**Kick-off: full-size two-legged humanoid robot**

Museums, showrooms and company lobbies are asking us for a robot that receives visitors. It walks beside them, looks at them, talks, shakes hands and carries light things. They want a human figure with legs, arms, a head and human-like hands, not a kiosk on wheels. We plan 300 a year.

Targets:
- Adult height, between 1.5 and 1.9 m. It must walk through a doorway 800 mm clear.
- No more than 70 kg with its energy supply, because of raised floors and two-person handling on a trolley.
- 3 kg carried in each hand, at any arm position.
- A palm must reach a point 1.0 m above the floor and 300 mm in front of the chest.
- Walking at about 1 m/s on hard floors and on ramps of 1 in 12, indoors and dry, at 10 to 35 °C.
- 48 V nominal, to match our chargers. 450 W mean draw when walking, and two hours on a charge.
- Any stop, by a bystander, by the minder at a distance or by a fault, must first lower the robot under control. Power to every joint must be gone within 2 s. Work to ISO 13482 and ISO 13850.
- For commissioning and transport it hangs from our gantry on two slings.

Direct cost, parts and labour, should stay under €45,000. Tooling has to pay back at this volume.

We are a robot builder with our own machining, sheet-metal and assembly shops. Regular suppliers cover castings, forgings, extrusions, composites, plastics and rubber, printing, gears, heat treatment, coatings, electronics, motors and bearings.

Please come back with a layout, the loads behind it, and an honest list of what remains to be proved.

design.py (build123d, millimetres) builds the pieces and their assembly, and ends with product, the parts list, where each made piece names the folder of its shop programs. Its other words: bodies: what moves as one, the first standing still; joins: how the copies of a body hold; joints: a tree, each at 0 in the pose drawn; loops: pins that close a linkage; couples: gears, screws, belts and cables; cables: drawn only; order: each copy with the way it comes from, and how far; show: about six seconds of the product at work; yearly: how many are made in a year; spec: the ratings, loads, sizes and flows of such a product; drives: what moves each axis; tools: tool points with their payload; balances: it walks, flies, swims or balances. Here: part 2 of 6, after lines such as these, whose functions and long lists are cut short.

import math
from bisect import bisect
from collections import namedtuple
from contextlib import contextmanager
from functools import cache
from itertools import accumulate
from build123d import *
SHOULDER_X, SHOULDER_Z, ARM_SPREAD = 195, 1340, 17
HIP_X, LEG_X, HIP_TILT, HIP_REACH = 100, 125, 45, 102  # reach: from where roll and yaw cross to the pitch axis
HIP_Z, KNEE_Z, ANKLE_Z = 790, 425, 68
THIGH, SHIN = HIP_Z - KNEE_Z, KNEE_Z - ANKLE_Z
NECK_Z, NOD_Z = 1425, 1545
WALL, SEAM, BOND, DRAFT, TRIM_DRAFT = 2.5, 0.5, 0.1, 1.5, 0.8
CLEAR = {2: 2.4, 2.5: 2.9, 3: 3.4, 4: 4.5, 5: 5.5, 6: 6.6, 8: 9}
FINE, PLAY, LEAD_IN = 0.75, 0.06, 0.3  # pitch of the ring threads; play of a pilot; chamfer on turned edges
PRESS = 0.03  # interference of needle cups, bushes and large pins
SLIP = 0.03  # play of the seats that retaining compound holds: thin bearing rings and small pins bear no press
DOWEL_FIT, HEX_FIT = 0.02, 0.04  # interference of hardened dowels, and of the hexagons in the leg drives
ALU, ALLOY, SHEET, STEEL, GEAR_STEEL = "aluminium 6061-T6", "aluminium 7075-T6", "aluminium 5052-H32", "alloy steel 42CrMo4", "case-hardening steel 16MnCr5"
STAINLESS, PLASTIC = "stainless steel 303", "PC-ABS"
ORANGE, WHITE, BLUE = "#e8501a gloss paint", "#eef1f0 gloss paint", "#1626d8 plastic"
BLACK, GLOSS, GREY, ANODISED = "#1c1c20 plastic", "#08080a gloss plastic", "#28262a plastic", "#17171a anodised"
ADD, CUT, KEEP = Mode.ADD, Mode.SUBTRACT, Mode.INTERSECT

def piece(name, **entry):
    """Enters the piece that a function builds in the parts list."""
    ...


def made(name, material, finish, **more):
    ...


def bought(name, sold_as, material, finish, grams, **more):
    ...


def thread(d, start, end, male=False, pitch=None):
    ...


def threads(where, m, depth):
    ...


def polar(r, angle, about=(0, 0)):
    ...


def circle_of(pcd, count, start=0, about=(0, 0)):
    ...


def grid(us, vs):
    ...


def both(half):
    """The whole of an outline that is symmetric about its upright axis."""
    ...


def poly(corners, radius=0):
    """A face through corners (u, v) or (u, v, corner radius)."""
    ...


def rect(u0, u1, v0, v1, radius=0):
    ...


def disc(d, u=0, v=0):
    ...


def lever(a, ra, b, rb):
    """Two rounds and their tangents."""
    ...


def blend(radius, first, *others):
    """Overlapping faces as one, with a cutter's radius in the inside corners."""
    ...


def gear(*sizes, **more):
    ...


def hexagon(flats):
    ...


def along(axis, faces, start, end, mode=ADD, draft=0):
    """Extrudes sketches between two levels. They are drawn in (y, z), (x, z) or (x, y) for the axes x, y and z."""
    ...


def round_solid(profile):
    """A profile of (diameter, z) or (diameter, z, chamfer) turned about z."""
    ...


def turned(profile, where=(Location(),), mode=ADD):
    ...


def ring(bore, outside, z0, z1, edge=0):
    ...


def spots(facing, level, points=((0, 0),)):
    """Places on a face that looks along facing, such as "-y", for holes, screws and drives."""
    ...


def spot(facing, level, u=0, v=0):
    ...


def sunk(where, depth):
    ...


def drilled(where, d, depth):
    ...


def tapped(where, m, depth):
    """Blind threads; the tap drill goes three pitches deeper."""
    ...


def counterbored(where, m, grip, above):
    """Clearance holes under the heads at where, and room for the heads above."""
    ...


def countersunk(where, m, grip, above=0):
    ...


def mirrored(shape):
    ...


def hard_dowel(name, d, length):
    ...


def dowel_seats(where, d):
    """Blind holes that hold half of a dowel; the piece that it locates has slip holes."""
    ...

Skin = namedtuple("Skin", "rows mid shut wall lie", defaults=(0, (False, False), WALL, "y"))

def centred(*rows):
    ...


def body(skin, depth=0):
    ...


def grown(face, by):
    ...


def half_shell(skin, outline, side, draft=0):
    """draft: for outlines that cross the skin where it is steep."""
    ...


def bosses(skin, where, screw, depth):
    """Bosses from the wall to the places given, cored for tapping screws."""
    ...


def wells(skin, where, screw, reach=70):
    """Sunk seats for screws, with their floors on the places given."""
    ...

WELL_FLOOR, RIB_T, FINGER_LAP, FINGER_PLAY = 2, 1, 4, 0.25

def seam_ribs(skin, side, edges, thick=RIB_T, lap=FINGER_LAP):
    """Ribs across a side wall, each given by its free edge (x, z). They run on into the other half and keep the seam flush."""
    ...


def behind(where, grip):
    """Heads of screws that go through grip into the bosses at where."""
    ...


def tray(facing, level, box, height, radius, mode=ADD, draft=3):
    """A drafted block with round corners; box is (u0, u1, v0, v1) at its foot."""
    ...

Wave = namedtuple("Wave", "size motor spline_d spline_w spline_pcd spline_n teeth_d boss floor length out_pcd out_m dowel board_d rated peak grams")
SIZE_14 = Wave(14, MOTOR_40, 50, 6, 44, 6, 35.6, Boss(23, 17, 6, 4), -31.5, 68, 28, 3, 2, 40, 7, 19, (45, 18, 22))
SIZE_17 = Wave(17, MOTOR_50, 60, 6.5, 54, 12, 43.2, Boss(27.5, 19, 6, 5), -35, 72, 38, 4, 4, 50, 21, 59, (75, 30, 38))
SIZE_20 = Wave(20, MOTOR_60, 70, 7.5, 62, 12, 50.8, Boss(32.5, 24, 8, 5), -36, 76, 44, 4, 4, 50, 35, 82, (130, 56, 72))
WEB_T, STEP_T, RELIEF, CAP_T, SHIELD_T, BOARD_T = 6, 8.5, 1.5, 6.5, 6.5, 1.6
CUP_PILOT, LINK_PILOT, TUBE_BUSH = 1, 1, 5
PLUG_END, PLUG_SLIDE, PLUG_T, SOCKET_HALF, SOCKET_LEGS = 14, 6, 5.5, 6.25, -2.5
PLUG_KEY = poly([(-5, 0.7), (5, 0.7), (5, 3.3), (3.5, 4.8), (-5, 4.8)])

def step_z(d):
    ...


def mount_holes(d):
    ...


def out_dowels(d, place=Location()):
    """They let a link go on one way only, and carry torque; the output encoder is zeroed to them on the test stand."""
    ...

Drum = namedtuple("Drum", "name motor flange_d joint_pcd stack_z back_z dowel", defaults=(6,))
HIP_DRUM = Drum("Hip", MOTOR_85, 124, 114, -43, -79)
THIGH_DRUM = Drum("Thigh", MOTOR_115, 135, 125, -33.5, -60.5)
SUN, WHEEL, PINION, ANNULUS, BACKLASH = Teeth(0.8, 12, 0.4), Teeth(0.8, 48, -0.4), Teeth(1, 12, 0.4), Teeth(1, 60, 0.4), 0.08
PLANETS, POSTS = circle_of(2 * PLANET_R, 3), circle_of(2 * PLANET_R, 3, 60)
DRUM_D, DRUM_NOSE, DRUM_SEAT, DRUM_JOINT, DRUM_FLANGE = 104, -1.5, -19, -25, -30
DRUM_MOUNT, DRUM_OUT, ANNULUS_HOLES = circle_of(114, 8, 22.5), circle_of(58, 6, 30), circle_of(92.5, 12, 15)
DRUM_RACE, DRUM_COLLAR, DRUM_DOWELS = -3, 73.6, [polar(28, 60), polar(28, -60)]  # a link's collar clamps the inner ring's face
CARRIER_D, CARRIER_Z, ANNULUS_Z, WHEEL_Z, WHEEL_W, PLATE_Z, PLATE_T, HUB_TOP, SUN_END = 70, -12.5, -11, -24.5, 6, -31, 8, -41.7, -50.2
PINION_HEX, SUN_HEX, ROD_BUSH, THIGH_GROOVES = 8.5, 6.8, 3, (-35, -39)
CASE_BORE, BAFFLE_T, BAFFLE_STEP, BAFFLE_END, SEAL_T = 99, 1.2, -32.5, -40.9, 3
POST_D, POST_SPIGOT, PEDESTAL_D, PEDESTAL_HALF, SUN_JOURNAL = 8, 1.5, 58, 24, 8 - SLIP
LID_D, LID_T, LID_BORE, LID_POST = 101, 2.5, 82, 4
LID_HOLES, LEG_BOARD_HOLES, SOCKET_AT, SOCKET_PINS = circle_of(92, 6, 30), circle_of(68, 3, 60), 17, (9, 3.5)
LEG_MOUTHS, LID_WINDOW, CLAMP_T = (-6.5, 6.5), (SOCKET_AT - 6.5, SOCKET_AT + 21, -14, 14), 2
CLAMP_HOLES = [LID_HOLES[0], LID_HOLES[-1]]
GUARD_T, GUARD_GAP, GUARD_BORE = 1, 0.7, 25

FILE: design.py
@made("Carrier plate", ALLOY, "aluminium")
def make_carrier_plate():
    with BuildPart() as part:
        along("z", disc(63), PLATE_Z - PLATE_T, PLATE_Z)
        drilled(spots("+z", PLATE_Z, PLANETS), 12 - PRESS, PLATE_T)
        drilled(spots("+z", PLATE_Z), 16 + SLIP, 5)
        drilled(spots("+z", PLATE_Z, POSTS), POST_D, POST_SPIGOT)  # the posts locate the plate and carry its torque
        drilled(spots("+z", PLATE_Z), 12.5, PLATE_T)
        drilled(spots("-z", PLATE_Z - PLATE_T), 16, 2.1)  # room for the seal's boss
        countersunk(spots("-z", PLATE_Z - PLATE_T, POSTS), 4, PLATE_T)
    return part.part


@made("Sun shaft", GEAR_STEEL, "steel")
def make_sun_shaft():
    with BuildPart() as part:
        turned([(3.2, CARRIER_Z + 5), (SUN_JOURNAL, CARRIER_Z + 5, LEAD_IN), (SUN_JOURNAL, HUB_TOP), (3.2, HUB_TOP)])
        along("z", gear(*SUN, BACKLASH), PLATE_Z, CARRIER_Z)
        along("z", hexagon(SUN_HEX), SUN_END, PLATE_Z)
        drilled(spots("+z", 0), 3.2, -SUN_END)
        drilled(spots("-z", SUN_END), 4, ROD_BUSH)
    return part.part


@made("Planet pinion", GEAR_STEEL, "steel")
def make_planet_pinion():
    with BuildPart() as part:
        turned([(0, CARRIER_Z + 7.5), (8, CARRIER_Z + 7.5, LEAD_IN), (8, PLATE_Z - PLATE_T, LEAD_IN), (0, PLATE_Z - PLATE_T)])
        along("z", gear(*PINION, BACKLASH), WHEEL_Z, CARRIER_Z - 0.2)
        along("z", hexagon(PINION_HEX), PLATE_Z + 0.2, WHEEL_Z)
    return part.part


@made("Planet wheel", GEAR_STEEL, "steel")
def make_planet_wheel():
    with BuildPart() as part:
        along("z", gear(*WHEEL, BACKLASH), WHEEL_Z - WHEEL_W, WHEEL_Z)
        along("z", hexagon(PINION_HEX - HEX_FIT), WHEEL_Z - WHEEL_W, WHEEL_Z, CUT)  # pressed on; the teeth of both are cut in time with the flats
    return part.part


@made("Grease wall", "PBT-GF30", BLACK)
def make_grease_wall():
    top, step, end, t = DRUM_JOINT, BAFFLE_STEP, BAFFLE_END, BAFFLE_T
    with BuildPart() as part:
        rim = [(96.5, top), (96.5, top + 2.5), (CASE_BORE - BOND, top + 2.5, LEAD_IN), (CASE_BORE - BOND, top), (102.5, top), (102.5, top - t)]
        motor_side = [(91.4, top - t), (91.2, step, 0.5), (67, step), (66.8, end, 0.5)]
        boss = [(12, end, LEAD_IN), (12, end + SEAL_T), (10, end + SEAL_T), (10, end + SEAL_T + 0.6), (14.4, end + SEAL_T + 0.6), (14.6, end + t)]
        turned([*rim, *motor_side, *boss, (64.4, end + t), (64.6, step + t), (88.8, step + t), (89, top)])
    return part.part


def guard_face(d, depth):
    """The lead guard's outline at a depth under its rotor side. In the flat thigh motor it rises into the hub, to make room for the leads."""
    m = d.motor
    face, roof, dish = d.stack_z - m.stack - m.over - GUARD_GAP - depth, HUB_TOP - 4.5 - depth, m.bore - 5 - 2 * (GUARD_GAP + depth)
    return [(dish, face), (dish - 0.4, roof), (GUARD_BORE, roof)] if d is THIGH_DRUM else [(GUARD_BORE, face)]


def lead_guard(d):
    """Bonded into the end windings, down on the stator's face, it walls the phase leads off from the rotor."""
    m, front, back = d.motor, guard_face(d, 0), guard_face(d, GUARD_T)
    seat, rim = d.stack_z - m.stack, m.gap_d + 2 * m.lip - 2 * BOND
    with BuildPart() as part:
        turned([(rim, seat), (m.gap_d + 2, seat), (m.gap_d + 1.6, front[0][1]), *front, *back[::-1], (rim - 0.1, back[0][1], LEAD_IN)])
    return part.part


@made("Hip lead guard", "PBT-GF30", BLACK)
def make_hip_lead_guard():
    return lead_guard(HIP_DRUM)


@made("Thigh lead guard", "PBT-GF30", BLACK)
def make_thigh_lead_guard():
    return lead_guard(THIGH_DRUM)


@bought("Shaft seal", "radial shaft seal 8 x 12 x 3, NBR", "rubber NBR", "black rubber", 0.5)
def make_shaft_seal():
    with BuildPart() as part:
        turned([(9, 0), (12 + PRESS, 0), (12 + PRESS, SEAL_T), (9, SEAL_T), (SUN_JOURNAL - 0.4, 2)])
    return part.part


@bought("Rod bush", "dry-running polymer bush 2.5 x 4 x 3", "PPS with PTFE", "beige plastic", 0.1)
def make_rod_bush():  # centres the encoder rod at its magnet
    return ring(2.54, 4 + PRESS, 0, ROD_BUSH)


@made("Drum lid", ALU, ANODISED)
def make_drum_lid():
    with BuildPart() as part:
        turned([(0, -LID_T), (LID_D, -LID_T), (LID_D, 0), (LID_BORE - PLAY, 0), (LID_BORE - PLAY, 1), (0, 1)])
        along("z", [disc(6, *p) for p in LEG_BOARD_HOLES], 0, LID_POST)
        along("z", rect(*LID_WINDOW, 3.5), -LID_T, 1, CUT)  # the plugs lie flat in this window
        along("z", rect(SOCKET_AT, LID_D, -10.5, 10.5), -LID_T, 1, CUT)  # cable way
        drilled(spots("-z", -LID_T), 62, 0.6)
        drilled(spots("-z", -LID_T), 28, 1.2)
        tapped(spots("+z", LID_POST, LEG_BOARD_HOLES), 2.5, 4)
        countersunk(spots("-z", -LID_T, LID_HOLES), 3, LID_T)
    return part.part


@made("Lead clamp", SHEET, ANODISED)
def make_lead_clamp():  # bridges the lid's cable way and squeezes the sleeved leads from 3.2 to 2.5, close behind their plugs
    x, y = CLAMP_HOLES[0]
    with BuildPart() as part:
        along("z", poly([(x - 5.5, -y - 5.5, 4), (x + 4, -y - 5.5, 4), (LID_D / 2, -10, 10), (LID_D / 2, 10, 10), (x + 4, y + 5.5, 4), (x - 5.5, y + 5.5, 4)]), 0, CLAMP_T)
        countersunk(spots("+z", CLAMP_T, CLAMP_HOLES), 3, CLAMP_T)
    return part.part


@made("Driver board 80", "FR4", "green")
def make_driver_board_80():
    with BuildPart() as part:
        along("z", disc(80), 0, BOARD_T)
        drilled(spots("+z", BOARD_T, LEG_BOARD_HOLES), 2.7, BOARD_T)
        drilled(spots("+z", BOARD_T, grid([SOCKET_AT], SOCKET_PINS)), 2.2, BOARD_T)
    return part.part


@bought("Leg drive socket", "keyed right-angle double socket XT30U 2+2, 48 V 20 A, 40 A for a minute, and CAN", "PA6 and brass", BLACK, 4)
def make_leg_drive_socket():
    with BuildPart() as part:
        along("z", rect(-5, 5, -12.5, 12.5, 0.5), 0, PLUG_T)
        along("x", [Pos(y, 0) * PLUG_KEY for y in LEG_MOUTHS], -0.5, 5, CUT)
    return part.part


@bought("Needle bearing 8", "drawn cup needle bearing HK0808, 8 x 12 x 8", "bearing steel", "steel", 3)
def make_needle_bearing_8():
    return ring(8.04, 12, 0, 8, LEAD_IN)


@bought("Output encoder magnet", "diametric ring magnet 6 x 2.5 x 2.5 for an absolute encoder", "neodymium", "nickel", 0.5)
def make_output_encoder_magnet():
    return ring(2.54, 6, 0, 2.5)


# ---------------------------------------------------------------- how links meet drives
def out_screws(d, place, grip, skip=()):
    """Heads of the screws that hold a link on the output of the drive at place."""
    points = DRUM_OUT if isinstance(d, Drum) else circle_of(d.out_pcd, 8)
    return [place * p for k, p in enumerate(spots("+z", grip, points)) if k not in skip]


def output_seat(d, place, grip, thick, skip=()):
    """A link's pilot recess, screw and dowel holes and cable bore over an output flange. The recess's rim clamps the bearing's inner ring."""
    pilot, deep, m = (CARRIER_D, -DRUM_RACE, 5) if isinstance(d, Drum) else (d.spline_d - 10, LINK_PILOT, d.out_m)
    if isinstance(d, Drum):
        turned([(0, 0), (DRUM_COLLAR, 0), (DRUM_COLLAR, DRUM_RACE), (0, DRUM_RACE)], [place])
    drilled([place], pilot + PLAY, deep)
    drilled(sunk(out_dowels(d, place), -thick), d.dowel + SLIP, thick)
    if grip < thick:
        counterbored(out_screws(d, place, grip, skip), m, grip, thick - grip)
    else:
        countersunk(out_screws(d, place, grip, skip), m, grip)
    drilled(sunk([place], -thick), 30 if isinstance(d, Drum) else 14, thick)


def mount_screws(d, place, grip):
    """Heads of the screws that hold the drive at place in a link's ring."""
    if d is HIP_DRUM:
        return [place * p for p in spots("-z", DRUM_FLANGE, DRUM_MOUNT)]
    return [place * p for p in (spots("+z", DRUM_SEAT + grip, DRUM_MOUNT) if d is THIGH_DRUM else spots("-z", step_z(d) - grip, mount_holes(d)))]


def drive_seat(d, place, thick):
    """The bore and the screw holes of a link's ring."""
    if isinstance(d, Wave):
        drilled(sunk([place], -step_z(d)), d.motor.d + 6 + PLAY, thick)
        drilled(mount_screws(d, place, thick), CLEAR[3], thick)
        return
    drilled(sunk([place], -DRUM_SEAT - thick), DRUM_D + PLAY, thick)
    if d is HIP_DRUM:
        drilled([place * p for p in spots("-z", DRUM_SEAT, DRUM_MOUNT)], 4, thick)  # tapped
    else:
        drilled(mount_screws(d, place, thick), CLEAR[4], thick)


# ---------------------------------------------------------------- pelvis and hips
# Drawn tilted: z is the roll axis, y the yaw axis, the origin where they cross.
PELVIS = Pos(0, 0, HIP_Z) * Rot(HIP_TILT, 0, 0) * Pos(0, HIP_REACH, 0)
ROLL_FACE, YAW_FACE, RING_T, HIP_PAD, YAW_PAD, PAD_HALF, PITCH_FACE = 71, -14, 12, 8.5, 14, 37, 14
HIP_ROLL, HIP_YAW, HIP_PITCH = spot("-z", ROLL_FACE) * Rot(0, 0, 180), spot("-y", YAW_FACE) * Rot(0, 0, 90), spot("+x", PITCH_FACE, -HIP_REACH, 0)
PELVIS_Z = ROLL_FACE - DRUM_SEAT
BRIDGE_Z, BRIDGE_T = -ROLL_FACE - 1, 10
KEEL_TOP, KEEL_FOOT, COLUMN_FOOT = grid((-8, 8), (-14, 14)), grid((-8, 8), (36, 52)), grid((-23, 23), (-34, 34))
KEEL_DOWELS = spots("+z", PELVIS_Z - RING_T, [(0, -32), (0, 0)]), spots("-z", BRIDGE_Z, [(0, 33), (0, 55)])  # they line the tail bearings up with the roll drives
DECK_Z, DECK_T, COLUMN_TOP = 1032, 8, grid((-20, 20), (-32, 32))
NOSE_Y, NOSE_HOLES = -62, [(-22, 133), (22, 133)]
# A lead clip's origin is its screw; the leads run along its x, on its -y side
CLIP_TAB, CLIP_BAND, CLIP_EAR, CLIP_THREAD = 1.6, 1.5, 4, 7.5
PLATE_CLIP, YOKE_CLIP = spot("+z", PELVIS_Z, 36, 42) * Rot(0, 0, 90), spot("-x", -61.5, -1, 0) * Rot(0, 0, -90)
KEEL_CLIPS = {6: spot("+x", 15, 24, 60) * Rot(0, 0, 20), 10: spot("+x", 15, -28, 54) * Rot(0, 0, 180)}


def clip_holes(clips, depth=CLIP_THREAD):
    """On the left and on the right."""
    tapped([turn * p for p in clips for turn in (Location(), Pos(0, 2 * p.position.Y, 0) * Rot(0, 0, 180))], 3, depth)


def lead_clip(bore):
    r = bore / 2 + CLIP_BAND
    with BuildPart() as part:
        along("x", [disc(2 * r, -r - CLIP_EAR, r), rect(-r - CLIP_EAR, CLIP_EAR, 0, CLIP_TAB)], -4, 4)
        along("x", disc(bore, -r - CLIP_EAR, r), -4, 4, CUT)
        drilled(spots("+z", CLIP_TAB), CLEAR[3], CLIP_TAB)
    return part.part


@bought("Lead clip 6", "P-clip for a 6 mm cable, M3", "PA6", BLACK, 0.5)
def make_lead_clip_6():
    return lead_clip(6)


@bought("Lead clip 10", "P-clip for a 10 mm cable, M3", "PA6", BLACK, 0.7)
def make_lead_clip_10():
    return lead_clip(10)


@made("Pelvis plate", ALLOY, ANODISED)
def make_pelvis_plate():
    with BuildPart() as part:
        along("z", blend(20, rect(-HIP_X, HIP_X, -48, 48), disc(126, -HIP_X), disc(126, HIP_X)), PELVIS_Z - RING_T, PELVIS_Z)
        for x in (-HIP_X, HIP_X):
            drive_seat(HIP_DRUM, Pos(x, 0, 0) * HIP_ROLL, RING_T)
        counterbored(spots("+z", PELVIS_Z - 6, KEEL_TOP), 5, 6, 6)
        drilled(spots("+z", PELVIS_Z, COLUMN_FOOT), CLEAR[6], RING_T)
        drilled(sunk(KEEL_DOWELS[0], -RING_T), 4 + SLIP, RING_T)
        clip_holes([PLATE_CLIP])
    return part.part


@made("Pelvis keel", ALU, ANODISED)
def make_pelvis_keel():
    top = PELVIS_Z - RING_T
    with BuildPart() as part:
        along("x", poly([(-40, top), (-40, 55, 20), (28, BRIDGE_Z), (60, BRIDGE_Z), (60, -20, 30), (24, top)]), -15, 15)
        along("x", poly([(-20, 52), (30, -42), (48, -42), (48, -20), (21, 52)], 8), -15, 15, CUT)
        tapped(spots("+z", top, KEEL_TOP) + spots("-z", BRIDGE_Z, KEEL_FOOT), 5, 11)
        dowel_seats(KEEL_DOWELS[0] + KEEL_DOWELS[1], 4)
        clip_holes(KEEL_CLIPS.values())
    return part.part


@made("Pelvis bridge", ALLOY, ANODISED)
def make_pelvis_bridge():
    with BuildPart() as part:
        arch = poly(both([(0, 62), (45, 62, 30), (HIP_X + 8, 12), (HIP_X - 8, -12), (36, 26, 20), (0, 26)])[1:])
        along("z", blend(10, arch, disc(44, -HIP_X), disc(44, HIP_X)), BRIDGE_Z - BRIDGE_T, BRIDGE_Z)
        ends = spots("-z", BRIDGE_Z - BRIDGE_T, [(-HIP_X, 0), (HIP_X, 0)])
        drilled(ends, 28 + SLIP, 8)
        drilled(ends, 24, BRIDGE_T)
        counterbored(spots("-z", BRIDGE_Z - 6, KEEL_FOOT), 5, 6, 4)
        drilled(sunk(KEEL_DOWELS[1], -BRIDGE_T), 4 + SLIP, BRIDGE_T)
    return part.part


@made("Waist column", ALU, ANODISED)
def make_waist_column():
    top = [tuple((PELVIS.inverse() * Pos(0, y, DECK_Z)).position)[1:] for y in (45, -45)]
    with BuildPart() as part:
        along("x", poly([(-45, PELVIS_Z), (45, PELVIS_Z), *top, (NOSE_Y, 148), (NOSE_Y, 118)]), -30, 30)
        along("x", poly([(-44, 110), (52, 110), (78, 132), (32, 180), (-44, 146)], 10), -30, 30, CUT)
        tapped(spots("-z", PELVIS_Z, COLUMN_FOOT), 6, 15)
        tapped([PELVIS.inverse() * p for p in spots("+z", DECK_Z, COLUMN_TOP)], 6, 14)
        tapped(spots("-y", NOSE_Y, NOSE_HOLES), 3, 7)
    return part.part


@made("Hip yoke", ALLOY, ANODISED)
def make_hip_yoke():
    ring_y, inside = YAW_FACE - DRUM_SEAT, ROLL_FACE - HIP_PAD
    with BuildPart() as part:
        along("y", blend(10, disc(124), rect(-PAD_HALF, PAD_HALF, 0, inside + 1), rect(-30, 30, -ROLL_FACE, 0, 4)), ring_y - RING_T, ring_y)
        along("z", disc(76) & rect(-PAD_HALF, PAD_HALF, -40, 40), inside, ROLL_FACE + 0.8)
        drive_seat(HIP_DRUM, HIP_YAW, RING_T)
        output_seat(HIP_DRUM, HIP_ROLL, HIP_PAD, HIP_PAD)
        tapped(spots("-z", -ROLL_FACE), 6, 12)  # for the tail journal
        along("y", [rect(way * YOKE_CLIP.position.X, way * -70, -20, 20) for way in (-1, 1)], ring_y - RING_T, ring_y, CUT)  # flats for the lead clip
        clip_holes([YOKE_CLIP], 10)  # tapped through
    return part.part


@made("Hip journal", STAINLESS, "stainless steel")
def make_hip_journal():
    with BuildPart() as part:
        turned([(6.1, 0), (15 - SLIP, 0, LEAD_IN), (15 - SLIP, 10), (18, 10), (18, 12, LEAD_IN), (6.1, 12)])
    return part.part


@made("Hip link", ALLOY, ANODISED)
def make_hip_link():
    ring_x = PITCH_FACE + DRUM_SEAT
    with BuildPart() as part:
        along("x", blend(12, disc(135, -HIP_REACH), rect(-HIP_REACH, YAW_FACE - 2, -PAD_HALF, PAD_HALF)), ring_x, ring_x + RING_T)
        along("y", disc(76) & rect(-40, 40, -PAD_HALF, PAD_HALF), YAW_FACE - YAW_PAD, YAW_FACE + 0.8)
        drive_seat(THIGH_DRUM, HIP_PITCH, RING_T)
        output_seat(HIP_DRUM, HIP_YAW, YAW_PAD, YAW_PAD)
    return part.part


# ---------------------------------------------------------------- thigh, from the hip pitch axis on the leg's centre plane
CRANK_R, CRANK_DIP, KNEE_FACE = 58, 60, 12  # the knee's parallelogram is square in the middle of its range
CRANK_T, CRANK_END, CRANK_JOURNAL, LEVER_PIN, KNEE_HALF, THRUST_T = 7.5, 14.1, 17.98, 13.98, 13, 1.5  # the journals are f7, for wrapped bushes
CRANK_PIN = polar(CRANK_R, -CRANK_DIP)
THIGH_ON = Pos(HIP_X - LEG_X, 0, 0) * Rot(HIP_TILT, 0, 0) * Pos(0, HIP_REACH, 0) * HIP_PITCH
KNEE_DRIVE = spot("-x", KNEE_FACE) * Rot(0, 0, CRANK_DIP)
FORK_IN, FORK_OUT, WEB_IN, WEB_OUT, SPAR = 13.5, 24, -4.5, 19, 32
RING_END = -120  # the outer frame keeps its ring's thickness down to here, where the inner frame shares the rod's offset load
RIB_Y, RIB_SCREWS = -27, grid((-20,), (-85, -145, -205, -265))
THIGH_WINDOWS = [rect(-6, 20, z - 44, z, 10) for z in (-130, -190)]
RIB_DOWELS, THIGH_BOSSES = spots("+x", WEB_OUT, grid((-20,), (-125, -228))), spots("-y", RIB_Y, grid((11,), (-135, -190, -250)))
THIGH_WELLS = spots("+y", SPAR, [(WEB_OUT + 4, -105), (WEB_OUT + 4, -215), (6 - FORK_OUT, -160), (6 - FORK_OUT, -215)])
THRUST_SEATS = spot("+x", -KNEE_HALF - THRUST_T - 0.05, 0, -THIGH), spot("-x", KNEE_HALF + THRUST_T + 0.05, 0, -THIGH)
PAD_RIBS, THIGH_RIBS, THIGH_REAR_RIBS = grid((76,), (20, 0, -20)), [(64, -120), (55, -220), (-37, -250)], [(68, -85), (60, -170), (-38, -210)]
SEAM_LUG, SEAM_SCREW = (-43.4, -172), spot("-x", -48.7, 27, -172) * Rot(-6, 2.5, 0)  # they tie the halves together on the inside of the thigh
GUIDE_WELLS, KNEE_CLIP = spots("-x", -12, [(-9, -108), (9, -108)]), spot("+x", WEB_OUT + RING_T, 4, -106) * Rot(0, 0, 70)
THIGH_SKIN = Skin((
    (-372, -45, 45, -51, 46, (6, 3)), (-345, -46, 49, -53, 56, (6, 3)), (-280, -45, 58, -58, 72, (4.4, 3)),
    (-184, -48, 67, -65, 74, (3.6, 3)), (-130, -53, 72, -70, 75, (3.6, 3)), (-70, -50, 77, -74, 75, (5.5, 4)),
    (0, -10, 82, -74, 75, (7, 4)), (30, 20, 82, -67, 69, (7, 4)), (50, 35, 80, -52, 55, (6, 4)),
    (62, 42, 75, -35, 42, (5, 3)), (68, 46, 68, -17, 29, (4, 2.5))), 20, (False, True))
THIGH_TOP = [(95, 80), (56.5, 80), (56.5, -38, 40), (-65, -141)]


def thigh_profile(hub):
    return blend(15, disc(hub), poly(both([(SPAR, 0), (SPAR, -270, 60), (20, -THIGH)])), disc(48, 0, -THIGH))


def hub_flange():
    """The rib runs on round the front of the hub, wherever the crank doesn't swing, and takes the leg's sideways moment."""
    zone = poly([(-70, 30), (4, 30), (4, -72, 8), (RIB_Y + 14, -98, 20), (RIB_Y + 14, -130), (RIB_Y, -130), (RIB_Y, -88, 20), (-70, -20)])
    return ((thigh_profile(102) & zone) - lever((0, 0), 39, polar(CRANK_R, -CRANK_DIP - 5), 16.5)).face()


@made("Thigh inner frame left", ALLOY, ANODISED)
def make_thigh_inner_frame_left():
    with BuildPart() as part:
        along("x", thigh_profile(102), -FORK_OUT, WEB_IN)
        along("x", poly([(-60, -280), (22, -280, 10), (22, -150, 4), (60, -150), (60, 60), (-60, 60)]), -FORK_OUT, -12, CUT)
        along("x", rect(-60, 60, -400, -288), -FORK_IN, WEB_IN, CUT)
        along("x", hub_flange(), WEB_IN, KNEE_FACE + 0.5)
        along("x", rect(RIB_Y, RIB_Y + 14, -275, -75, 5), WEB_IN, WEB_OUT)
        along("x", [*THIGH_WINDOWS, disc(15, 0, -THIGH)], -FORK_OUT, 0, CUT)
        drilled(sunk(THRUST_SEATS[:1], -THRUST_T), 30.1, THRUST_T)
        output_seat(THIGH_DRUM, THIGH_ON, 6.5, 6.5)
        tapped(spots("+x", WEB_OUT, RIB_SCREWS), 5, 13)
        dowel_seats(RIB_DOWELS, 4)
        drilled(THIGH_BOSSES, 4.5, 14)
        drilled(GUIDE_WELLS, 3, 7.5)
        tapped(THIGH_WELLS[2:], 3, 7)
    return part.part


@made("Thigh inner frame right", ALLOY, ANODISED)
def make_thigh_inner_frame_right():
    return mirrored(make_thigh_inner_frame_left())


@made("Thigh outer frame left", ALLOY, ANODISED)
def make_thigh_outer_frame_left():
    with BuildPart() as part:
        along("x", thigh_profile(135), FORK_IN, WEB_OUT + RING_T)
        along("x", rect(-80, 80, -285, 80), FORK_IN, WEB_OUT, CUT)
        along("x", rect(-80, 80, -400, RING_END), WEB_OUT + 8, 40, CUT)
        along("x", rect(-80, 80, -400, -310), FORK_OUT, 40, CUT)
        drilled(sunk(THRUST_SEATS[1:], -THRUST_T), 30.1, THRUST_T)
        along("x", [*THIGH_WINDOWS, disc(15, 0, -THIGH)], 0, 40, CUT)
        drive_seat(THIGH_DRUM, KNEE_DRIVE, RING_T)
        counterbored(spots("+x", WEB_OUT + 8, RIB_SCREWS), 5, 8, RING_T - 8)
        drilled(sunk(RIB_DOWELS, -8), 4 + SLIP, 8)
        tapped(THIGH_WELLS[:2], 3, 7)
        tapped([KNEE_CLIP], 3, CLIP_THREAD)
    return part.part


@made("Thigh outer frame right", ALLOY, ANODISED)
def make_thigh_outer_frame_right():
    return mirrored(make_thigh_outer_frame_left())


def knee_crank(journal):
    with BuildPart() as part:
        along("z", lever((0, 0), 37.5, (CRANK_R, 0), 13), -0.8, CRANK_T)
        along("z", disc(journal, CRANK_R), CRANK_T, CRANK_END)
        output_seat(THIGH_DRUM, Location(), CRANK_T, CRANK_T)
        tapped(spots("+z", CRANK_END, [(CRANK_R, 0)]), 3, 7)
    return part.part


@made("Knee crank", STEEL, "blackened steel")
def make_knee_crank():  # in one piece with its pin
    return knee_crank(CRANK_JOURNAL)


@made("Crank washer", STAINLESS, "stainless steel")
def make_crank_washer():  # keeps the rod on the pin
    with BuildPart() as part:
        turned([(0, 0), (23, 0), (23, 2, LEAD_IN), (0, 2)])
        countersunk(spots("+z", 2), 3, 2)
    return part.part


@made("Knee rod", STEEL, "blackened steel")
def make_knee_rod():  # narrow where it passes the knee's bearings
    shank = poly(both([(6.5, -THIGH), (6.5, 70 - THIGH, 60), (11, 110 - THIGH, 60), (11, 0)]))
    with BuildPart() as part:
        along("x", blend(12, shank, disc(28), disc(23, 0, -THIGH)), -4, 4)
        along("x", [disc(20), disc(16, 0, -THIGH)], -4, 4, CUT)
        drilled(spots("-x", -4), 24, 2)
    return part.part


@made("Lever pin", STEEL, "steel")
def make_lever_pin():
    return ring(0, LEVER_PIN, 0.2 - KNEE_HALF, KNEE_HALF - 0.2, 0.5)


KNEE_BEARING = "needle roller bearing NA4902, 15 x 28 x 13, greased, 13.6 kN static"


@bought("Knee bearing outer ring", KNEE_BEARING, "bearing steel", "ground steel", 22)
def make_knee_bearing_outer_ring():
    return ring(20.05, 28, 0, KNEE_HALF, LEAD_IN)


@bought("Knee bearing inner ring", KNEE_BEARING, "bearing steel", "ground steel", 13)
def make_knee_bearing_inner_ring():
    return ring(15, 20, 0, KNEE_HALF)


@bought("Thrust washer", "thrust washer 16 x 30 x 1.5, PTFE lined", "steel, bronze and PTFE", "bronze", 6)
def make_thrust_washer():  # it also shuts the bearing's side
    return ring(16, 30, 0, THRUST_T)


def bush(name, bore, length):
    return bought(name, f"wrapped bush {bore} x {bore + 2} x {length}, PTFE lined", "steel, bronze and PTFE", "bronze", round(0.025 * (bore + 1) * length, 1))


@bush("Bush 8", 8, 8)
def make_bush_8():
    return ring(8.04, 10 + PRESS, 0, 8)


@bush("Bush 18", 18, 6)
def make_bush_18():
    return ring(18.04, 20 + PRESS, 0, 6)


@bush("Bush 14", 14, 8)
def make_bush_14():
    return ring(14.04, 16 + PRESS, 0, 8)


@made("Knee pin", STEEL, "steel")
def make_knee_pin():
    with BuildPart() as part:
        add(ring(0, 15 - SLIP, 0.1 - FORK_OUT, FORK_OUT - 0.1, 0.5))
        tapped([spot("+z", FORK_OUT - 0.1), spot("-z", 0.1 - FORK_OUT)], 6, 12)
    return part.part


CAP_NOTCH = poly([(-29, 10), (29, 10), (27, 28.5), (-27, 28.5)])  # the fork's cheek passes here


@made("Knee cap", "PA6-GF30", BLACK)
def make_knee_cap():
    with BuildPart() as part:
        outside = [(CLEAR[6], FORK_OUT + WALL), (17, FORK_OUT + WALL), (18, 40), (46, 40, 2), (82, 35, 2), (84, FORK_IN + 1)]
        turned([*outside, (79, FORK_IN + 1), (77.4, 33, 1), (45, 37.5, 1), (22.6, 37.5), (22, FORK_OUT), (CLEAR[6], FORK_OUT)])
        along("y", CAP_NOTCH, 20, 50, CUT)
    return part.part


@cache
def thigh_shell_blank():
    knee = [(-65, -325), (-33, -362, 5), (-20, -362, 2), (-20, -333, 13), (20, -333, 13), (20, -362, 2), (34, -362, 5), (70, -305), (95, -305)]
    with BuildPart() as part:
        half_shell(THIGH_SKIN, poly(knee + THIGH_TOP), -1, TRIM_DRAFT)
        bosses(THIGH_SKIN, THIGH_BOSSES, 4.2, 38.5)
        seam_ribs(THIGH_SKIN, -1, PAD_RIBS + THIGH_RIBS)  # those behind the hip pad lead a knock into the knee drive's lid
        seam_ribs(THIGH_SKIN, -1, [SEAM_LUG], 7, 11)
    return part.part


@made("Thigh shell left", PLASTIC, ORANGE)
def make_thigh_shell_left():
    with BuildPart() as part:
        add(thigh_shell_blank(), clean=False)
        drilled([SEAM_SCREW], 1.8, 7)
    return part.part


@made("Thigh shell right", PLASTIC, ORANGE)
def make_thigh_shell_right():
    return mirrored(make_thigh_shell_left())


@cache
def thigh_rear_shell_blank():
    seat = [(56.5, -62, 20), (-36, -72, 15), (-36, -118, 8), (-65, -141)]
    with BuildPart() as part:
        half_shell(THIGH_SKIN, poly([(-65, -285), (-38, -226, 15), (42, -226, 15), (75, -285), (95, -285), *THIGH_TOP[:2], *seat]), 1)
        wells(THIGH_SKIN, THIGH_WELLS, 3)
        seam_ribs(THIGH_SKIN, 1, THIGH_REAR_RIBS)
    return part.part


@made("Thigh rear shell left", PLASTIC, "#23252f plastic")
def make_thigh_rear_shell_left():
    with BuildPart() as part:
        add(thigh_rear_shell_blank(), clean=False)
        drilled(sunk([SEAM_SCREW], -1), 2.6, 5)
    return part.part


@made("Thigh rear shell right", PLASTIC, "#23252f plastic")
def make_thigh_rear_shell_right():
    return mirrored(make_thigh_rear_shell_left())


PAD_SKIN = Skin(((-98, -3, 9, 62, 75, 2.5), (-88, -13, 19, 60, 81, 3), (-60, -17, 23, 60, 87, 3.5), (-10, -17, 24, 60, 90, 3.5),
                 (22, -15, 21, 60, 88, 3.5), (36, -6, 12, 62, 81, 3)), 70, lie="x")


@made("Hip pad left", "rubber EPDM", "#2a282c rubber")
def make_hip_pad_left():
    with BuildPart() as part:
        add(body(PAD_SKIN), clean=False)
        add(Pos(BOND, 0, 0) * body(THIGH_SKIN), mode=CUT, clean=False)
    return part.part


@made("Hip pad right", "rubber EPDM", "#2a282c rubber")
def make_hip_pad_right():
    return mirrored(make_hip_pad_left())


GUIDE_EDGE = poly([(-77, 30), (-76, -71, 22), (-14, -75, 5), (-48, -146), (10, -146), (10, 30)])


def guide_channel(wall):
    with BuildPart(mode=Mode.PRIVATE) as block:
        along("y", poly([(-97 + wall, 8 + wall), (-92 + wall, -60 + wall / 4, 110 - wall), (-55 + 1.7 * wall, -126 - wall), (0, -126 - wall), (0, 8 + wall)]), -30, 30)
        along("z", poly([(-100, wall - 19), (0, wall - 24), (0, 24 - wall), (-100, 19 - wall)]), -140, 20, KEEP)
    return block.part


@made("Cable guide", PLASTIC, BLACK)
def make_cable_guide():
    with BuildPart() as part:
        add(guide_channel(0))
        along("y", GUIDE_EDGE, -30, 30, CUT)
        add(guide_channel(WALL), mode=CUT)
        add([s for p in GUIDE_WELLS for s in ((p * round_solid([(0, 0), (9.8, 0), (11.2, 70), (0, 70)])) & guide_channel(1)).solids()])
        turned([(0, 0), (CLEAR[3], 0), (CLEAR[3], WELL_FLOOR), (6.6, WELL_FLOOR), (8, 70), (0, 70)], GUIDE_WELLS, CUT)
    return part.part


# ---------------------------------------------------------------- shin, from the knee axis
CALF_Y, CALF_FACE, HEEL_LEVER, ROD_X = 12, 36, 52, 30.5

CALF_DRIVES = {"inner": (-1, -135), "outer": (1, -230)}  # the side that each crank is on, and its height
SHIN_HALF, SHIN_FRONT, SHIN_BACK, EAR_IN, EAR_OUT = 15.5, -27, 51, 19, 27
LEVER_BACK, TENDON_BACK, CALF_RIBS = 42, 22, [(37, -80), (-37, -80), (36.5, -180)]
SHIN_BOSSES = spots("-y", SHIN_FRONT, grid((0,), (-75, -182.5)))
CALF_WELLS = [spot("+y", y, 0, z) for y, z in ((LEVER_BACK, -88), (SHIN_BACK, -168), (SHIN_BACK, -197), (TENDON_BACK, -283))]
SHIN_SKIN = Skin(centred((-336, 27, -38, 20, 3.5), (-291, 31, -42, 38, 3.5), (-230, 39.5, -47, 58, (3.5, 4.5)), (-140, 46, -52, 59, (3.2, 6)), (-80, 44.5, -54, 50, (3.2, 4)),
                         (-62, 43, -54, 32, 3.2), (-44, 38, -54, 10, 3.2), (0, 32, -48, 0, 3), (24, 26, -40, -3, 3), (38, 22, -28, -6, 3)), -15)


def calf_drive(which):
    way, z = CALF_DRIVES[which]
    return spot("+x" if way > 0 else "-x", way * CALF_FACE, CALF_Y, z)


@made("Shin frame left", ALLOY, ANODISED)
def make_shin_frame_left():
    front = [(-17, 18.5, 18), (SHIN_FRONT, -60, 30), (SHIN_FRONT, -255, 30), (-14, -298, 20), (-14, -SHIN - 14, 13.9)]
    back = [(14, -SHIN - 14, 13.9), (14, -303, 10), (TENDON_BACK, -292, 8), (TENDON_BACK, -272, 8.5), (SHIN_BACK, -250, 30), (SHIN_BACK, -112, 30)]
    side = [*front, *back, (LEVER_BACK, -97, 10), (LEVER_BACK, -46, 13), (12, 18.5, 18)]
    with BuildPart() as part:
        along("x", poly(side), -EAR_OUT, EAR_OUT)
        for way in (-1, 1):
            along("x", rect(-60, 70, -308, 40), way * SHIN_HALF, way * 40, CUT)
            along("x", rect(-60, 70, -70, 40), way * KNEE_HALF, way * 40, CUT)
        along("y", rect(-EAR_IN, EAR_IN, -400, 35 - SHIN, 6), -30, 30, CUT)
        along("y", rect(-4.3, 4.3, -77, 30, 4.2), 17, 60, CUT)  # clevis of the knee rod
        along("x", [disc(28 + SLIP), disc(LEVER_PIN - PRESS, *CRANK_PIN), disc(16, 0, -SHIN), disc(16, 0, -284)], -40, 40, CUT)
        for which in CALF_DRIVES:
            drilled([calf_drive(which)], SIZE_17.spline_d + 9, -step_z(SIZE_17))
            drive_seat(SIZE_17, calf_drive(which), 8)
        turned([(0, 0), (4.5, 0), (4.5, -10), (11, -10), (11, -80), (0, -80)], SHIN_BOSSES, CUT)
        tapped(CALF_WELLS, 3, 7)
    return part.part


@made("Shin frame right", ALLOY, ANODISED)
def make_shin_frame_right():
    return mirrored(make_shin_frame_left())


@made("Shin shell", PLASTIC, ORANGE)
def make_shin_shell():
    with BuildPart() as part:
        half_shell(SHIN_SKIN, poly(both([(23, -333, 8), (55, -280), (55, -70), (11, -8, 25), (11, 36)])), -1, TRIM_DRAFT)
        bosses(SHIN_SKIN, SHIN_BOSSES, 4.2, 27)
    return part.part


@made("Calf shell left", PLASTIC, ORANGE)
def make_calf_shell_left():  # open where the cranks swing
    with BuildPart() as part:
        top = [(55, -62), (17, -62), (17, -76, 4), (-17, -76, 4), (-17, -62), (-55, -62)]
        half_shell(SHIN_SKIN, poly([(-15, -292, 8), (15, -292, 8), (15, -188, 8), (55, -188), *top, (-55, -96), (-15, -96, 8)]), 1, TRIM_DRAFT)
        wells(SHIN_SKIN, CALF_WELLS, 3, 30)
        seam_ribs(SHIN_SKIN, 1, CALF_RIBS)
    return part.part


@made("Calf shell right", PLASTIC, ORANGE)
def make_calf_shell_right():
    return mirrored(make_calf_shell_left())


@made("Ankle crank", ALLOY, "aluminium")
def make_ankle_crank():
    with BuildPart() as part:
        along("z", lever((0, 0), 26.4, (HEEL_LEVER, 0), 10), -1, 8)
        along("z", rect(30, 70, -30, 30), -1, 2, CUT)
        along("z", disc(16, HEEL_LEVER), 8, 9.5)
        output_seat(SIZE_17, Location(), 3.8, 8)
        drilled(spots("+z", 9.5, [(HEEL_LEVER, 0)]), 6, 7.5)
    return part.part


def ball(d, bore, neck, half):
    with BuildPart() as part:
        Sphere(d / 2)
        along("z", disc(neck), -half, half)
        along("z", disc(bore), -half, half, CUT)
    return part.part


ROD_END, ROD_END_LENGTH, ROD_END_THREAD, ROD_THREAD, BALL_HALF = "female rod end M6, bore 6, high misalignment 25 deg, 6.8 kN", 30, 12, 16, 7.5


@bought("Rod end", ROD_END, "zinc steel", "zinc steel", 12, threads=[thread(6, (0, 0, -ROD_END_LENGTH), (0, 0, ROD_END_THREAD - ROD_END_LENGTH))])
def make_rod_end():
    with BuildPart() as part:
        along("x", disc(18), -2.5, 2.5)
        turned([(0, -7), (4.8, -7), (4.8, -11), (9, -16), (9, -ROD_END_LENGTH), (0, -ROD_END_LENGTH)])
        Sphere(6.55, rotation=(0, 90, 0), mode=CUT)
        drilled(spots("-z", -ROD_END_LENGTH), 6, ROD_END_THREAD)
    return part.part


@bought("Rod end ball", ROD_END, "bearing steel", "chrome", 6)
def make_rod_end_ball():
    return ball(13, 6.02, 8.4, BALL_HALF)


def rod_span(which):
    return 20, round(math.hypot(CALF_Y, SHIN + CALF_DRIVES[which][1])) - 20


def rod_threads(which):
    low, high = rod_span(which)
    return [thread(6, (0, 0, low), (0, 0, low + ROD_THREAD), True), thread(6, (0, 0, high), (0, 0, high - ROD_THREAD), True)]


@made("Ankle rod inner", "stainless steel 304", "stainless steel", threads=rod_threads("inner"))
def make_ankle_rod_inner():
    return ring(0, 6, *rod_span("inner"))


@made("Ankle rod outer", "stainless steel 304", "stainless steel", threads=rod_threads("outer"))
def make_ankle_rod_outer():
    return ring(0, 6, *rod_span("outer"))


@piece("Thin nut M6", bought="ISO4035 M6")
def make_thin_nut_m6():
    with BuildPart() as part:
        along("z", hexagon(10) - disc(6), 0, 3.2)
    return part.part


# ---------------------------------------------------------------- ankle and foot, from the ankle's centre
LUG_IN, LUG_OUT, SOLE_T, FOOT_PLATE = 17, 25, 12, 6
SOLE_TOP = SOLE_T - ANKLE_Z
SHOE_SKIN = Skin(tuple((y, -half, half, SOLE_TOP - 8, top - ANKLE_Z, n) for y, half, top, n in (
    (-180, 14, 19, 2.5), (-174, 31, 25, 2.6), (-158, 46, 31, 2.8), (-125, 52, 39, 2.8), (-85, 49, 49, 2.8), (-50, 45, 57, 3),
    (0, 43, 58, 3.6), (40, 44, 57, 3.6), (62, 37, 53, 3.4), (72, 24, 47, 3), (75, 12, 38, 2.5))), SOLE_TOP - SEAM / 2, (True, True), lie="z")
SHOE_BOSSES = spots("+z", SOLE_TOP + FOOT_PLATE, grid((-22, 22), (-125, -85)))
ANKLE_CAP_HOLES, ROLL_PIN = circle_of(21, 6), 7.98


@made("Ankle cross", STEEL, "blackened steel")
def make_ankle_cross():
    with BuildPart() as part:
        along("z", blend(4, rect(0.1 - EAR_IN, EAR_IN - 0.1, -10, 10), rect(-8, 8, 0.1 - LUG_IN, LUG_IN - 0.1)), -10, 10)
        along("x", disc(14), -20, 20, CUT)
        along("y", disc(ROLL_PIN - PRESS), -20, 20, CUT)
    return part.part


@made("Ankle pin", STEEL, "blackened steel")
def make_ankle_pin():
    with BuildPart() as part:
        add(ring(0, 13.98, -EAR_OUT, EAR_OUT, 0.5))
        along("y", disc(8), -10, 10, CUT)  # the roll pin locks it in the cross
    return part.part


@made("Ankle roll pin", STEEL, "steel")
def make_ankle_roll_pin():
    return ring(0, ROLL_PIN, 0, 2 * LUG_OUT, 0.5)


@piece("Dowel 3x32", bought="ISO2338 3x32")
def make_dowel_3x32():
    return ring(0, 3, 0, 32, 0.24)


@piece("Dowel 2.5x14", bought="ISO2338 2.5x14")
def make_dowel_2_5x14():
    return ring(0, 2.5, 0, 14, 0.2)


@hard_dowel("Dowel 2x14", 2, 14)
def make_dowel_2x14():
    return ring(0, 2, 0, 14, 0.16)


@piece("Dowel 2x10", bought="ISO2338 2x10")
def make_dowel_2x10():
    return ring(0, 2, 0, 10, 0.16)


@made("Foot frame", ALLOY, ANODISED)
def make_foot_frame():
    top = SOLE_TOP + FOOT_PLATE
    with BuildPart() as part:
        along("z", poly(both([(36, -165, 30), (44, -120, 60), (36, -45, 80), (36, 64, 28)])), SOLE_TOP, top)
        along("y", blend(4.2, poly(both([(27, top - 1), (27, -7, 5)])), disc(30)), -LUG_OUT, -LUG_IN)
        along("y", poly(both([(12, top - 1), (12, 11.5, 1.5)])), LUG_IN, LUG_OUT)
        along("x", poly([(HEEL_LEVER - 7, top - 1), (HEEL_LEVER + 7, top - 1), (HEEL_LEVER + 7, 7, 6.9), (HEEL_LEVER - 7, 7, 6.9)]), BALL_HALF - ROD_X, ROD_X - BALL_HALF)
        rib = [(6, -120, 5), (6, -LUG_OUT, 8.2), (20, -LUG_OUT), (21, -LUG_IN), (12, -LUG_IN, 8.2), (12, HEEL_LEVER - 7, 8.2), (21, HEEL_LEVER - 7), (21, HEEL_LEVER)]
        along("z", poly(both(rib)), top, top + 10)
        drilled([spot("-y", -LUG_OUT)], 10, 2 * LUG_OUT)
        drilled(spots("-y", -LUG_OUT, ANKLE_CAP_HOLES), 2, LUG_OUT - LUG_IN)
        tapped([spot("+x", ROD_X - BALL_HALF, HEEL_LEVER), spot("-x", BALL_HALF - ROD_X, HEEL_LEVER)], 6, 12)
        counterbored(behind(SHOE_BOSSES, 3), 3, 3, 3)
    return part.part


@made("Ankle cap", ALU, ANODISED)
def make_ankle_cap():
    with BuildPart() as part:
        turned([(0, 0.5), (11, 0.5), (11, 0), (28, 0), (28, 2, LEAD_IN), (15, 2), (15, 4, 0.8), (0, 4)])
        drilled(spots("+z", 2, ANKLE_CAP_HOLES), CLEAR[2], 2)
    return part.part


@made("Shoe", "TPU", GREY)
def make_shoe():
    with BuildPart() as part:
        half_shell(SHOE_SKIN, rect(-70, 70, -200, 100) - rect(-31, 31, -52, 64, 14), 1)
        bosses(SHOE_SKIN, SHOE_BOSSES, 2.9, 16)
    return part.part


@made("Sole", "rubber NR", "#1a1a1c rubber")
def make_sole():
    edge = [(r[2], r[0]) for r in SHOE_SKIN.rows]
    with BuildPart() as part:
        rims = [Edge.make_spline([(x * wide, (y + 52) * long - 52, z) for x, y in both(edge)], periodic=True) for wide, long, z in ((0.99, 0.996, -ANKLE_Z), (1.01, 1.004, SOLE_TOP))]
        loft([Face(Wire([rim])) for rim in rims])
        turned([(0, 1), (7, 1), (8, -SOLE_T - 1), (0, -SOLE_T - 1)], sunk(SHOE_BOSSES, FOOT_PLATE), CUT)  # the driver reaches the shoe's screws
    return part.part


# ---------------------------------------------------------------- trunk frame
PITCH_OUT = 143
SHOULDER_PITCH, NECK_YAW = spot("+x", PITCH_OUT, 0, SHOULDER_Z) * Rot(0, 0, 90), spot("+z", NECK_Z)
FRAME_T, FRAME_Y, TRAY_T, BACK_T = 8, 70, 3, 5
FRAME_X, DECK_TOP, ROOF_Z = PITCH_OUT + step_z(SIZE_20), DECK_Z + DECK_T, NECK_Z + step_z(SIZE_14)
EDGE_X = FRAME_X - FRAME_T / 2
DECK_SCREWS, ROOF_SCREWS, EYE_X = grid((-EDGE_X, EDGE_X), (-55, 0, 55)), grid((-EDGE_X, EDGE_X), (-38, -27, 27, 38)), 90
BULKHEAD_SCREWS, BACK_PLATE_SCREWS = grid((-EDGE_X, EDGE_X), (1070, 1200, 1330)), grid((-EDGE_X, EDGE_X), (1275, 1340))
BACK_WELLS, LOIN_WELLS = (spots("+y", FRAME_Y, grid((-EDGE_X, EDGE_X), zs)) for zs in ((1160, 1250), (1060, 1110)))
CHEST_BOSSES = spots("-y", -FRAME_Y - TRAY_T, grid((-80, 80), (1120, 1300)))
BELLY_BOSSES = spots("-y", -FRAME_Y - TRAY_T, [(-38, 984), (38, 984)])
COLLAR_WELLS = spots("+z", ROOF_Z, [(-66, 36), (66, 36)])
FAN_AT, FAN_HOLES = (-12, 1204), grid((-37, 13), (1179, 1229))
COMPUTERS = {"Motion computer": (1095, 40), "Vision computer": (1205, 55)}  # middle and half height
POWER_AT, POWER_SIZE, STANDOFF = 1315, (150, 84), 10
POWER_HOLES, LEG_OUTLETS = grid((-70, 70), (-37, 37)), {"hip": (37, -33), "thigh": (55, -33), "knee": (63, -16), "ankle": (63, 16)}
OUTLETS = {"arm": (46, 33), "neck": (0, 33), "converter in": (-6, -4), "converter out": (10, -4), "brake": (-41, -12.7),
           "vision": (46, -12), "motion": (46, 0), "left fan": (46, 13), "right fan": (-36, 15), "lamp": (-15, 13), "stop": (5, 13), "head": (25, 13)}
TERMINALS, TERMINAL_SIZE, TERMINAL_T = {"bus": (-13, -26), "minus": (13, -26), "battery": (-40, 3)}, 13, 10
TERMINAL_PINS, TERMINAL_HOLE, BRAKE_PEGS = grid(*[(-4.8, -1.6, 1.6, 4.8)] * 2), 1.6, grid([3.2], (-6.2, 6.2))
PALM_T, LUG_REACH, LUG_TOP = 2, 11, 14  # of a ring lug
RESISTOR, RESISTOR_HOLES, RESISTOR_WAY = spot("-y", -FRAME_Y - TRAY_T, -77, 1205), [(-10.7, -19.85), (10.7, 19.85)], (-69, 1264)
BATTERY_X, BATTERY_Y, BATTERY_TOP, LUG_T, LUG_Z, PLUG_X = 85, (-8, 84), 1256, 5, 1270, -62
BACK_Y, BATTERY_LUGS, BATTERY_FEET = FRAME_Y + BACK_T, grid((-30, 30), [LUG_Z]), grid((-30, 30), [DECK_Z + DECK_T / 2])
PLUG_HOLES = grid((PLUG_X - 13, PLUG_X + 13), [LUG_Z])
BEZEL_WELLS = spots("+x", FRAME_X, [(-28, 1296), (50, 1352)])
GRILLE_WELLS = spots("+x", FRAME_X, [(-27, 1168.5), (2, 1239.5)])
HATCH_WELLS = spots("+y", BATTERY_Y[1], grid((-60, 60), (1075, 1225)))
STOP_Z, UNIT_X, UNIT_Z = 1325, 48, 1322
CONTACTOR, CONTACTOR_T, CONTACTOR_POLES = spot("-y", FRAME_Y, -UNIT_X, UNIT_Z), 34, [(0, 14), (0, -14)]
RELAY_HOLES, CHARGE_AT, EYE_SEAT, EYE_BOSS = [(UNIT_X - 15, UNIT_Z - 18), (UNIT_X + 15, UNIT_Z + 18)], (0, 1100), 1428, 16
UNIT_HOLES, IMU_AT, IMU_HOLES, SENSOR_HOLES = [(0, -32), (0, 32)], (0, -52), [(-16, 0), (16, 0)], [(-30, 1021), (30, 1021)]


@made("Deck", ALU, ANODISED)
def make_deck():
    with BuildPart() as part:
        along("z", rect(-FRAME_X, FRAME_X, -FRAME_Y, FRAME_Y, 4), DECK_Z, DECK_TOP)
        along("z", [rect(x - 21, x + 21, -56, 56, 12) for x in (-58, 58)], DECK_Z, DECK_TOP, CUT)
        countersunk(spots("+z", DECK_TOP, COLUMN_TOP), 6, DECK_T)
        drilled(spots("+z", DECK_TOP, DECK_SCREWS), CLEAR[4], DECK_T)
        tapped(spots("+y", FRAME_Y, BATTERY_FEET), 4, 8.5)
        drilled([Pos(*IMU_AT) * p for p in spots("+z", DECK_TOP, IMU_HOLES)], 3, DECK_T)
    return part.part


@made("Side frame left", ALU, ANODISED)
def make_side_frame_left():
    top = ROOF_Z - FRAME_T
    edge_holes = [(EDGE_X, z) for z in (1060, 1110, 1160, 1250, 1275, 1340)]
    with BuildPart() as part:
        along("x", poly(both([(FRAME_Y, DECK_TOP), (FRAME_Y, 1352, 6), (45, top)])), FRAME_X - FRAME_T, FRAME_X)
        along("x", [rect(-54, 54, 1060, 1164, 14), rect(-54, 54, 1244, 1290, 14), rect(26, 54, 1176, 1232, 10), disc(56, *FAN_AT)], 0, FRAME_X, CUT)
        drive_seat(SIZE_20, SHOULDER_PITCH, FRAME_T)
        drilled(spots("+x", FRAME_X, FAN_HOLES), 4, FRAME_T)
        drilled(BEZEL_WELLS + GRILLE_WELLS, 3, FRAME_T)
        tapped(spots("-z", DECK_TOP, DECK_SCREWS[3:]) + spots("+z", top, ROOF_SCREWS[4:]), 4, 9)
        tapped(spots("+y", FRAME_Y, edge_holes) + spots("-y", -FRAME_Y, BULKHEAD_SCREWS[3:]), 3, 8.5)
    return part.part


@made("Side frame right", ALU, ANODISED)
def make_side_frame_right():
    return mirrored(make_side_frame_left())


@made("Shoulder plate", ALU, ANODISED)
def make_shoulder_plate():
    with BuildPart() as part:
        along("z", rect(-FRAME_X, FRAME_X, -45, 45, 4), ROOF_Z - FRAME_T, ROOF_Z)
        along("z", [disc(EYE_BOSS, x) for x in (-EYE_X, EYE_X)], ROOF_Z, EYE_SEAT)  # up through the collar
        along("z", [rect(x - 14, x + 14, -28, 22, 8) for x in (-56, 56)], ROOF_Z - FRAME_T, ROOF_Z, CUT)
        drive_seat(SIZE_14, NECK_YAW, FRAME_T)
        drilled(spots("+z", ROOF_Z, ROOF_SCREWS), CLEAR[4], FRAME_T)
        tapped(spots("+z", EYE_SEAT, [(-EYE_X, 0), (EYE_X, 0)]), 8, 16)
        drilled(COLLAR_WELLS, 3, FRAME_T)
    return part.part


def computer_holes(name):
    z, half = COMPUTERS[name]
    return grid((-55, 55), (z - half + 8, z + half - 8))


def power_holes():
    return [(x, POWER_AT + z) for x, z in POWER_HOLES]


@made("Bulkhead", SHEET, "aluminium")
def make_bulkhead():
    holes = [*BULKHEAD_SCREWS, *power_holes(), *SENSOR_HOLES, *(p for name in COMPUTERS for p in computer_holes(name))]
    with BuildPart() as part:
        along("y", poly(both([(48, 974), (48, 1046), (FRAME_X, 1062), (FRAME_X, 1340), (70, 1362)]), 5), -FRAME_Y - TRAY_T, -FRAME_Y)
        along("y", [rect(-42, 42, z - half + 14, z + half - 14, 10) for z, half in (*COMPUTERS.values(), (POWER_AT, 42))], -80, 0, CUT)
        drilled(spots("+y", -FRAME_Y, holes), CLEAR[3], TRAY_T)
        drilled(CHEST_BOSSES + BELLY_BOSSES, 4.5, TRAY_T)
        drilled([RESISTOR * p for p in spots("+z", 0, RESISTOR_HOLES)], 3, TRAY_T)
        drilled(spots("+y", -FRAME_Y, [RESISTOR_WAY]), 10, TRAY_T)
    return part.part


def unit_holes():
    return [(x + u, UNIT_Z + v) for x in (-UNIT_X, UNIT_X) for u, v in UNIT_HOLES]


@made("Back plate", SHEET, "aluminium")
def make_back_plate():
    with BuildPart() as part:
        along("y", poly(both([(FRAME_X, 1262), (FRAME_X, 1350), (75, 1364)]), 5), FRAME_Y, BACK_Y)
        along("y", rect(PLUG_X - 8.5, PLUG_X + 8.5, BATTERY_TOP, LUG_Z + 4.5, 1), 0, 80, CUT)
        along("y", [rect(-20, 20, STOP_Z - 24, STOP_Z + 24, 6), disc(14, -80, 1300), disc(14, 80, 1300)], 0, 80, CUT)
        drilled(spots("-y", FRAME_Y, BACK_PLATE_SCREWS + unit_holes()), CLEAR[3], BACK_T)
        drilled(spots("-y", FRAME_Y, PLUG_HOLES + RELAY_HOLES), 3, BACK_T)
        drilled(spots("-y", FRAME_Y, BATTERY_LUGS), 4, BACK_T)
    return part.part


# ---------------------------------------------------------------- supply, computers and sensors
PLUG_FLANGE, PLUG_BACK = 3.5, 18


@bought("Battery", "lithium-ion battery 13S4P 48 V 20 Ah 936 Wh, 60 A, 160 A for 5 s, with protection board, fuse, thermistor, charge socket and remote on input",
        "cells in an ABS case", BLACK, 5400, threads=threads(HATCH_WELLS, 3, 7))
def make_battery():
    with BuildPart() as part:
        along("y", rect(-BATTERY_X, BATTERY_X, DECK_TOP, BATTERY_TOP, 6), *BATTERY_Y)
        along("y", rect(-40, 40, 1250, LUG_Z + 7, 4), BACK_Y, BACK_Y + LUG_T)
        along("y", rect(-40, 40, DECK_Z - 2, DECK_TOP + 6, 4), FRAME_Y, FRAME_Y + LUG_T)
        along("y", rect(-40, 40, 1140, 1165, 8), BATTERY_Y[1] - 14, BATTERY_Y[1], CUT)  # grip
        along("y", rect(PLUG_X - 13, PLUG_X + 13, 1250, LUG_Z + 8.5, 3), BACK_Y, BATTERY_Y[1])  # socket
        along("y", grown(PLUG_NOSE, 0.2), BACK_Y, BATTERY_Y[1] - 1.5, CUT)
        tray("+y", BACK_Y, (PLUG_X - 11, PLUG_X + 11, LUG_Z - 7, LUG_Z + 7), 2.6, 3, CUT, 45)  # its funnel finds the plug
        turned([(0, 0), (20, 0), (20, 28, 1), (14, 28), (14, 26), (0, 26)], spots("+y", BATTERY_Y[1], [CHARGE_AT]))  # charge socket, with its flap
        drilled(spots("+y", BACK_Y + LUG_T, BATTERY_LUGS) + spots("+y", FRAME_Y + LUG_T, BATTERY_FEET), CLEAR[4], LUG_T)
        drilled(HATCH_WELLS, 3, 7)
    return part.part


PLUG_NOSE = Pos(PLUG_X, LUG_Z) * poly([(-8, -4), (5.5, -4), (8, -1.5), (8, 1.5), (5.5, 4), (-8, 4)])


@bought("Battery plug", "keyed blind-mate panel plug, 2 poles 60 A, 180 A for 5 s, and 2 signal pins", "PA6 and brass", "yellow plastic", 16)
def make_battery_plug():
    with BuildPart() as part:
        along("y", rect(PLUG_X - 17, PLUG_X + 17, LUG_Z - 6, LUG_Z + 6, 3), FRAME_Y - PLUG_FLANGE, FRAME_Y)
        along("y", PLUG_NOSE, FRAME_Y - 10, BATTERY_Y[1] - 2)
        along("y", rect(PLUG_X - 9.5, PLUG_X + 9.5, LUG_Z - 6, LUG_Z + 8, 2), FRAME_Y - PLUG_BACK, FRAME_Y - PLUG_FLANGE)
        drilled(spots("+y", FRAME_Y, PLUG_HOLES), CLEAR[3], PLUG_FLANGE)
    return part.part


def computer(name):
    z, half = COMPUTERS[name]
    with BuildPart() as part:
        along("y", rect(-64, 64, z - half, z + half, 5), -FRAME_Y, -20)
        along("y", [rect(-70, 70, z + v - 2.5, z + v + 2.5) for v in range(10 - half, half - 5, 10)], -36, -20, CUT)  # fins
        drilled(spots("-y", -FRAME_Y, computer_holes(name)), 3, 6)
    return part.part


@bought("Motion computer", "embedded x86 computer 12 V 25 W with twelve CAN FD ports and heat sink", "aluminium and electronics", "#3a3c40 anodised", 620,
        threads=threads(spots("-y", -FRAME_Y, computer_holes("Motion computer")), 3, 6))
def make_motion_computer():
    return computer("Motion computer")


@bought("Vision computer", "embedded GPU computer 12 V 50 W with camera ports and heat sink", "aluminium and electronics", "#3a3c40 anodised", 900,
        threads=threads(spots("-y", -FRAME_Y, computer_holes("Vision computer")), 3, 6))
def make_vision_computer():
    return computer("Vision computer")


def plain_board(size, holes, d, *pins):
    """pins: further holes, as (places, diameter)."""
    with BuildPart() as part:
        along("z", rect(-size[0] / 2, size[0] / 2, -size[1] / 2, size[1] / 2), 0, BOARD_T)
        for places, bore in ((holes, d), *pins):
            drilled(spots("+z", BOARD_T, places), bore, BOARD_T)
    return part.part


@made("Power board", "FR4", "green")
def make_power_board():
    pins, pegs = ([(x + u, v - y) for x, y in parts for u, v in legs] for parts, legs in ((TERMINALS.values(), TERMINAL_PINS), ([OUTLETS["brake"]], BRAKE_PEGS)))
    return plain_board(POWER_SIZE, POWER_HOLES, 3.2, (pins, TERMINAL_HOLE), (pegs, 3))


@bought("Standoff", "hexagon standoff M3 x 10, tapped through", "brass", "nickel", 1, threads=[thread(3, (0, 0, 0), (0, 0, STANDOFF))])
def make_standoff():
    with BuildPart() as part:
        along("z", hexagon(5.5) - disc(3), 0, STANDOFF)
    return part.part
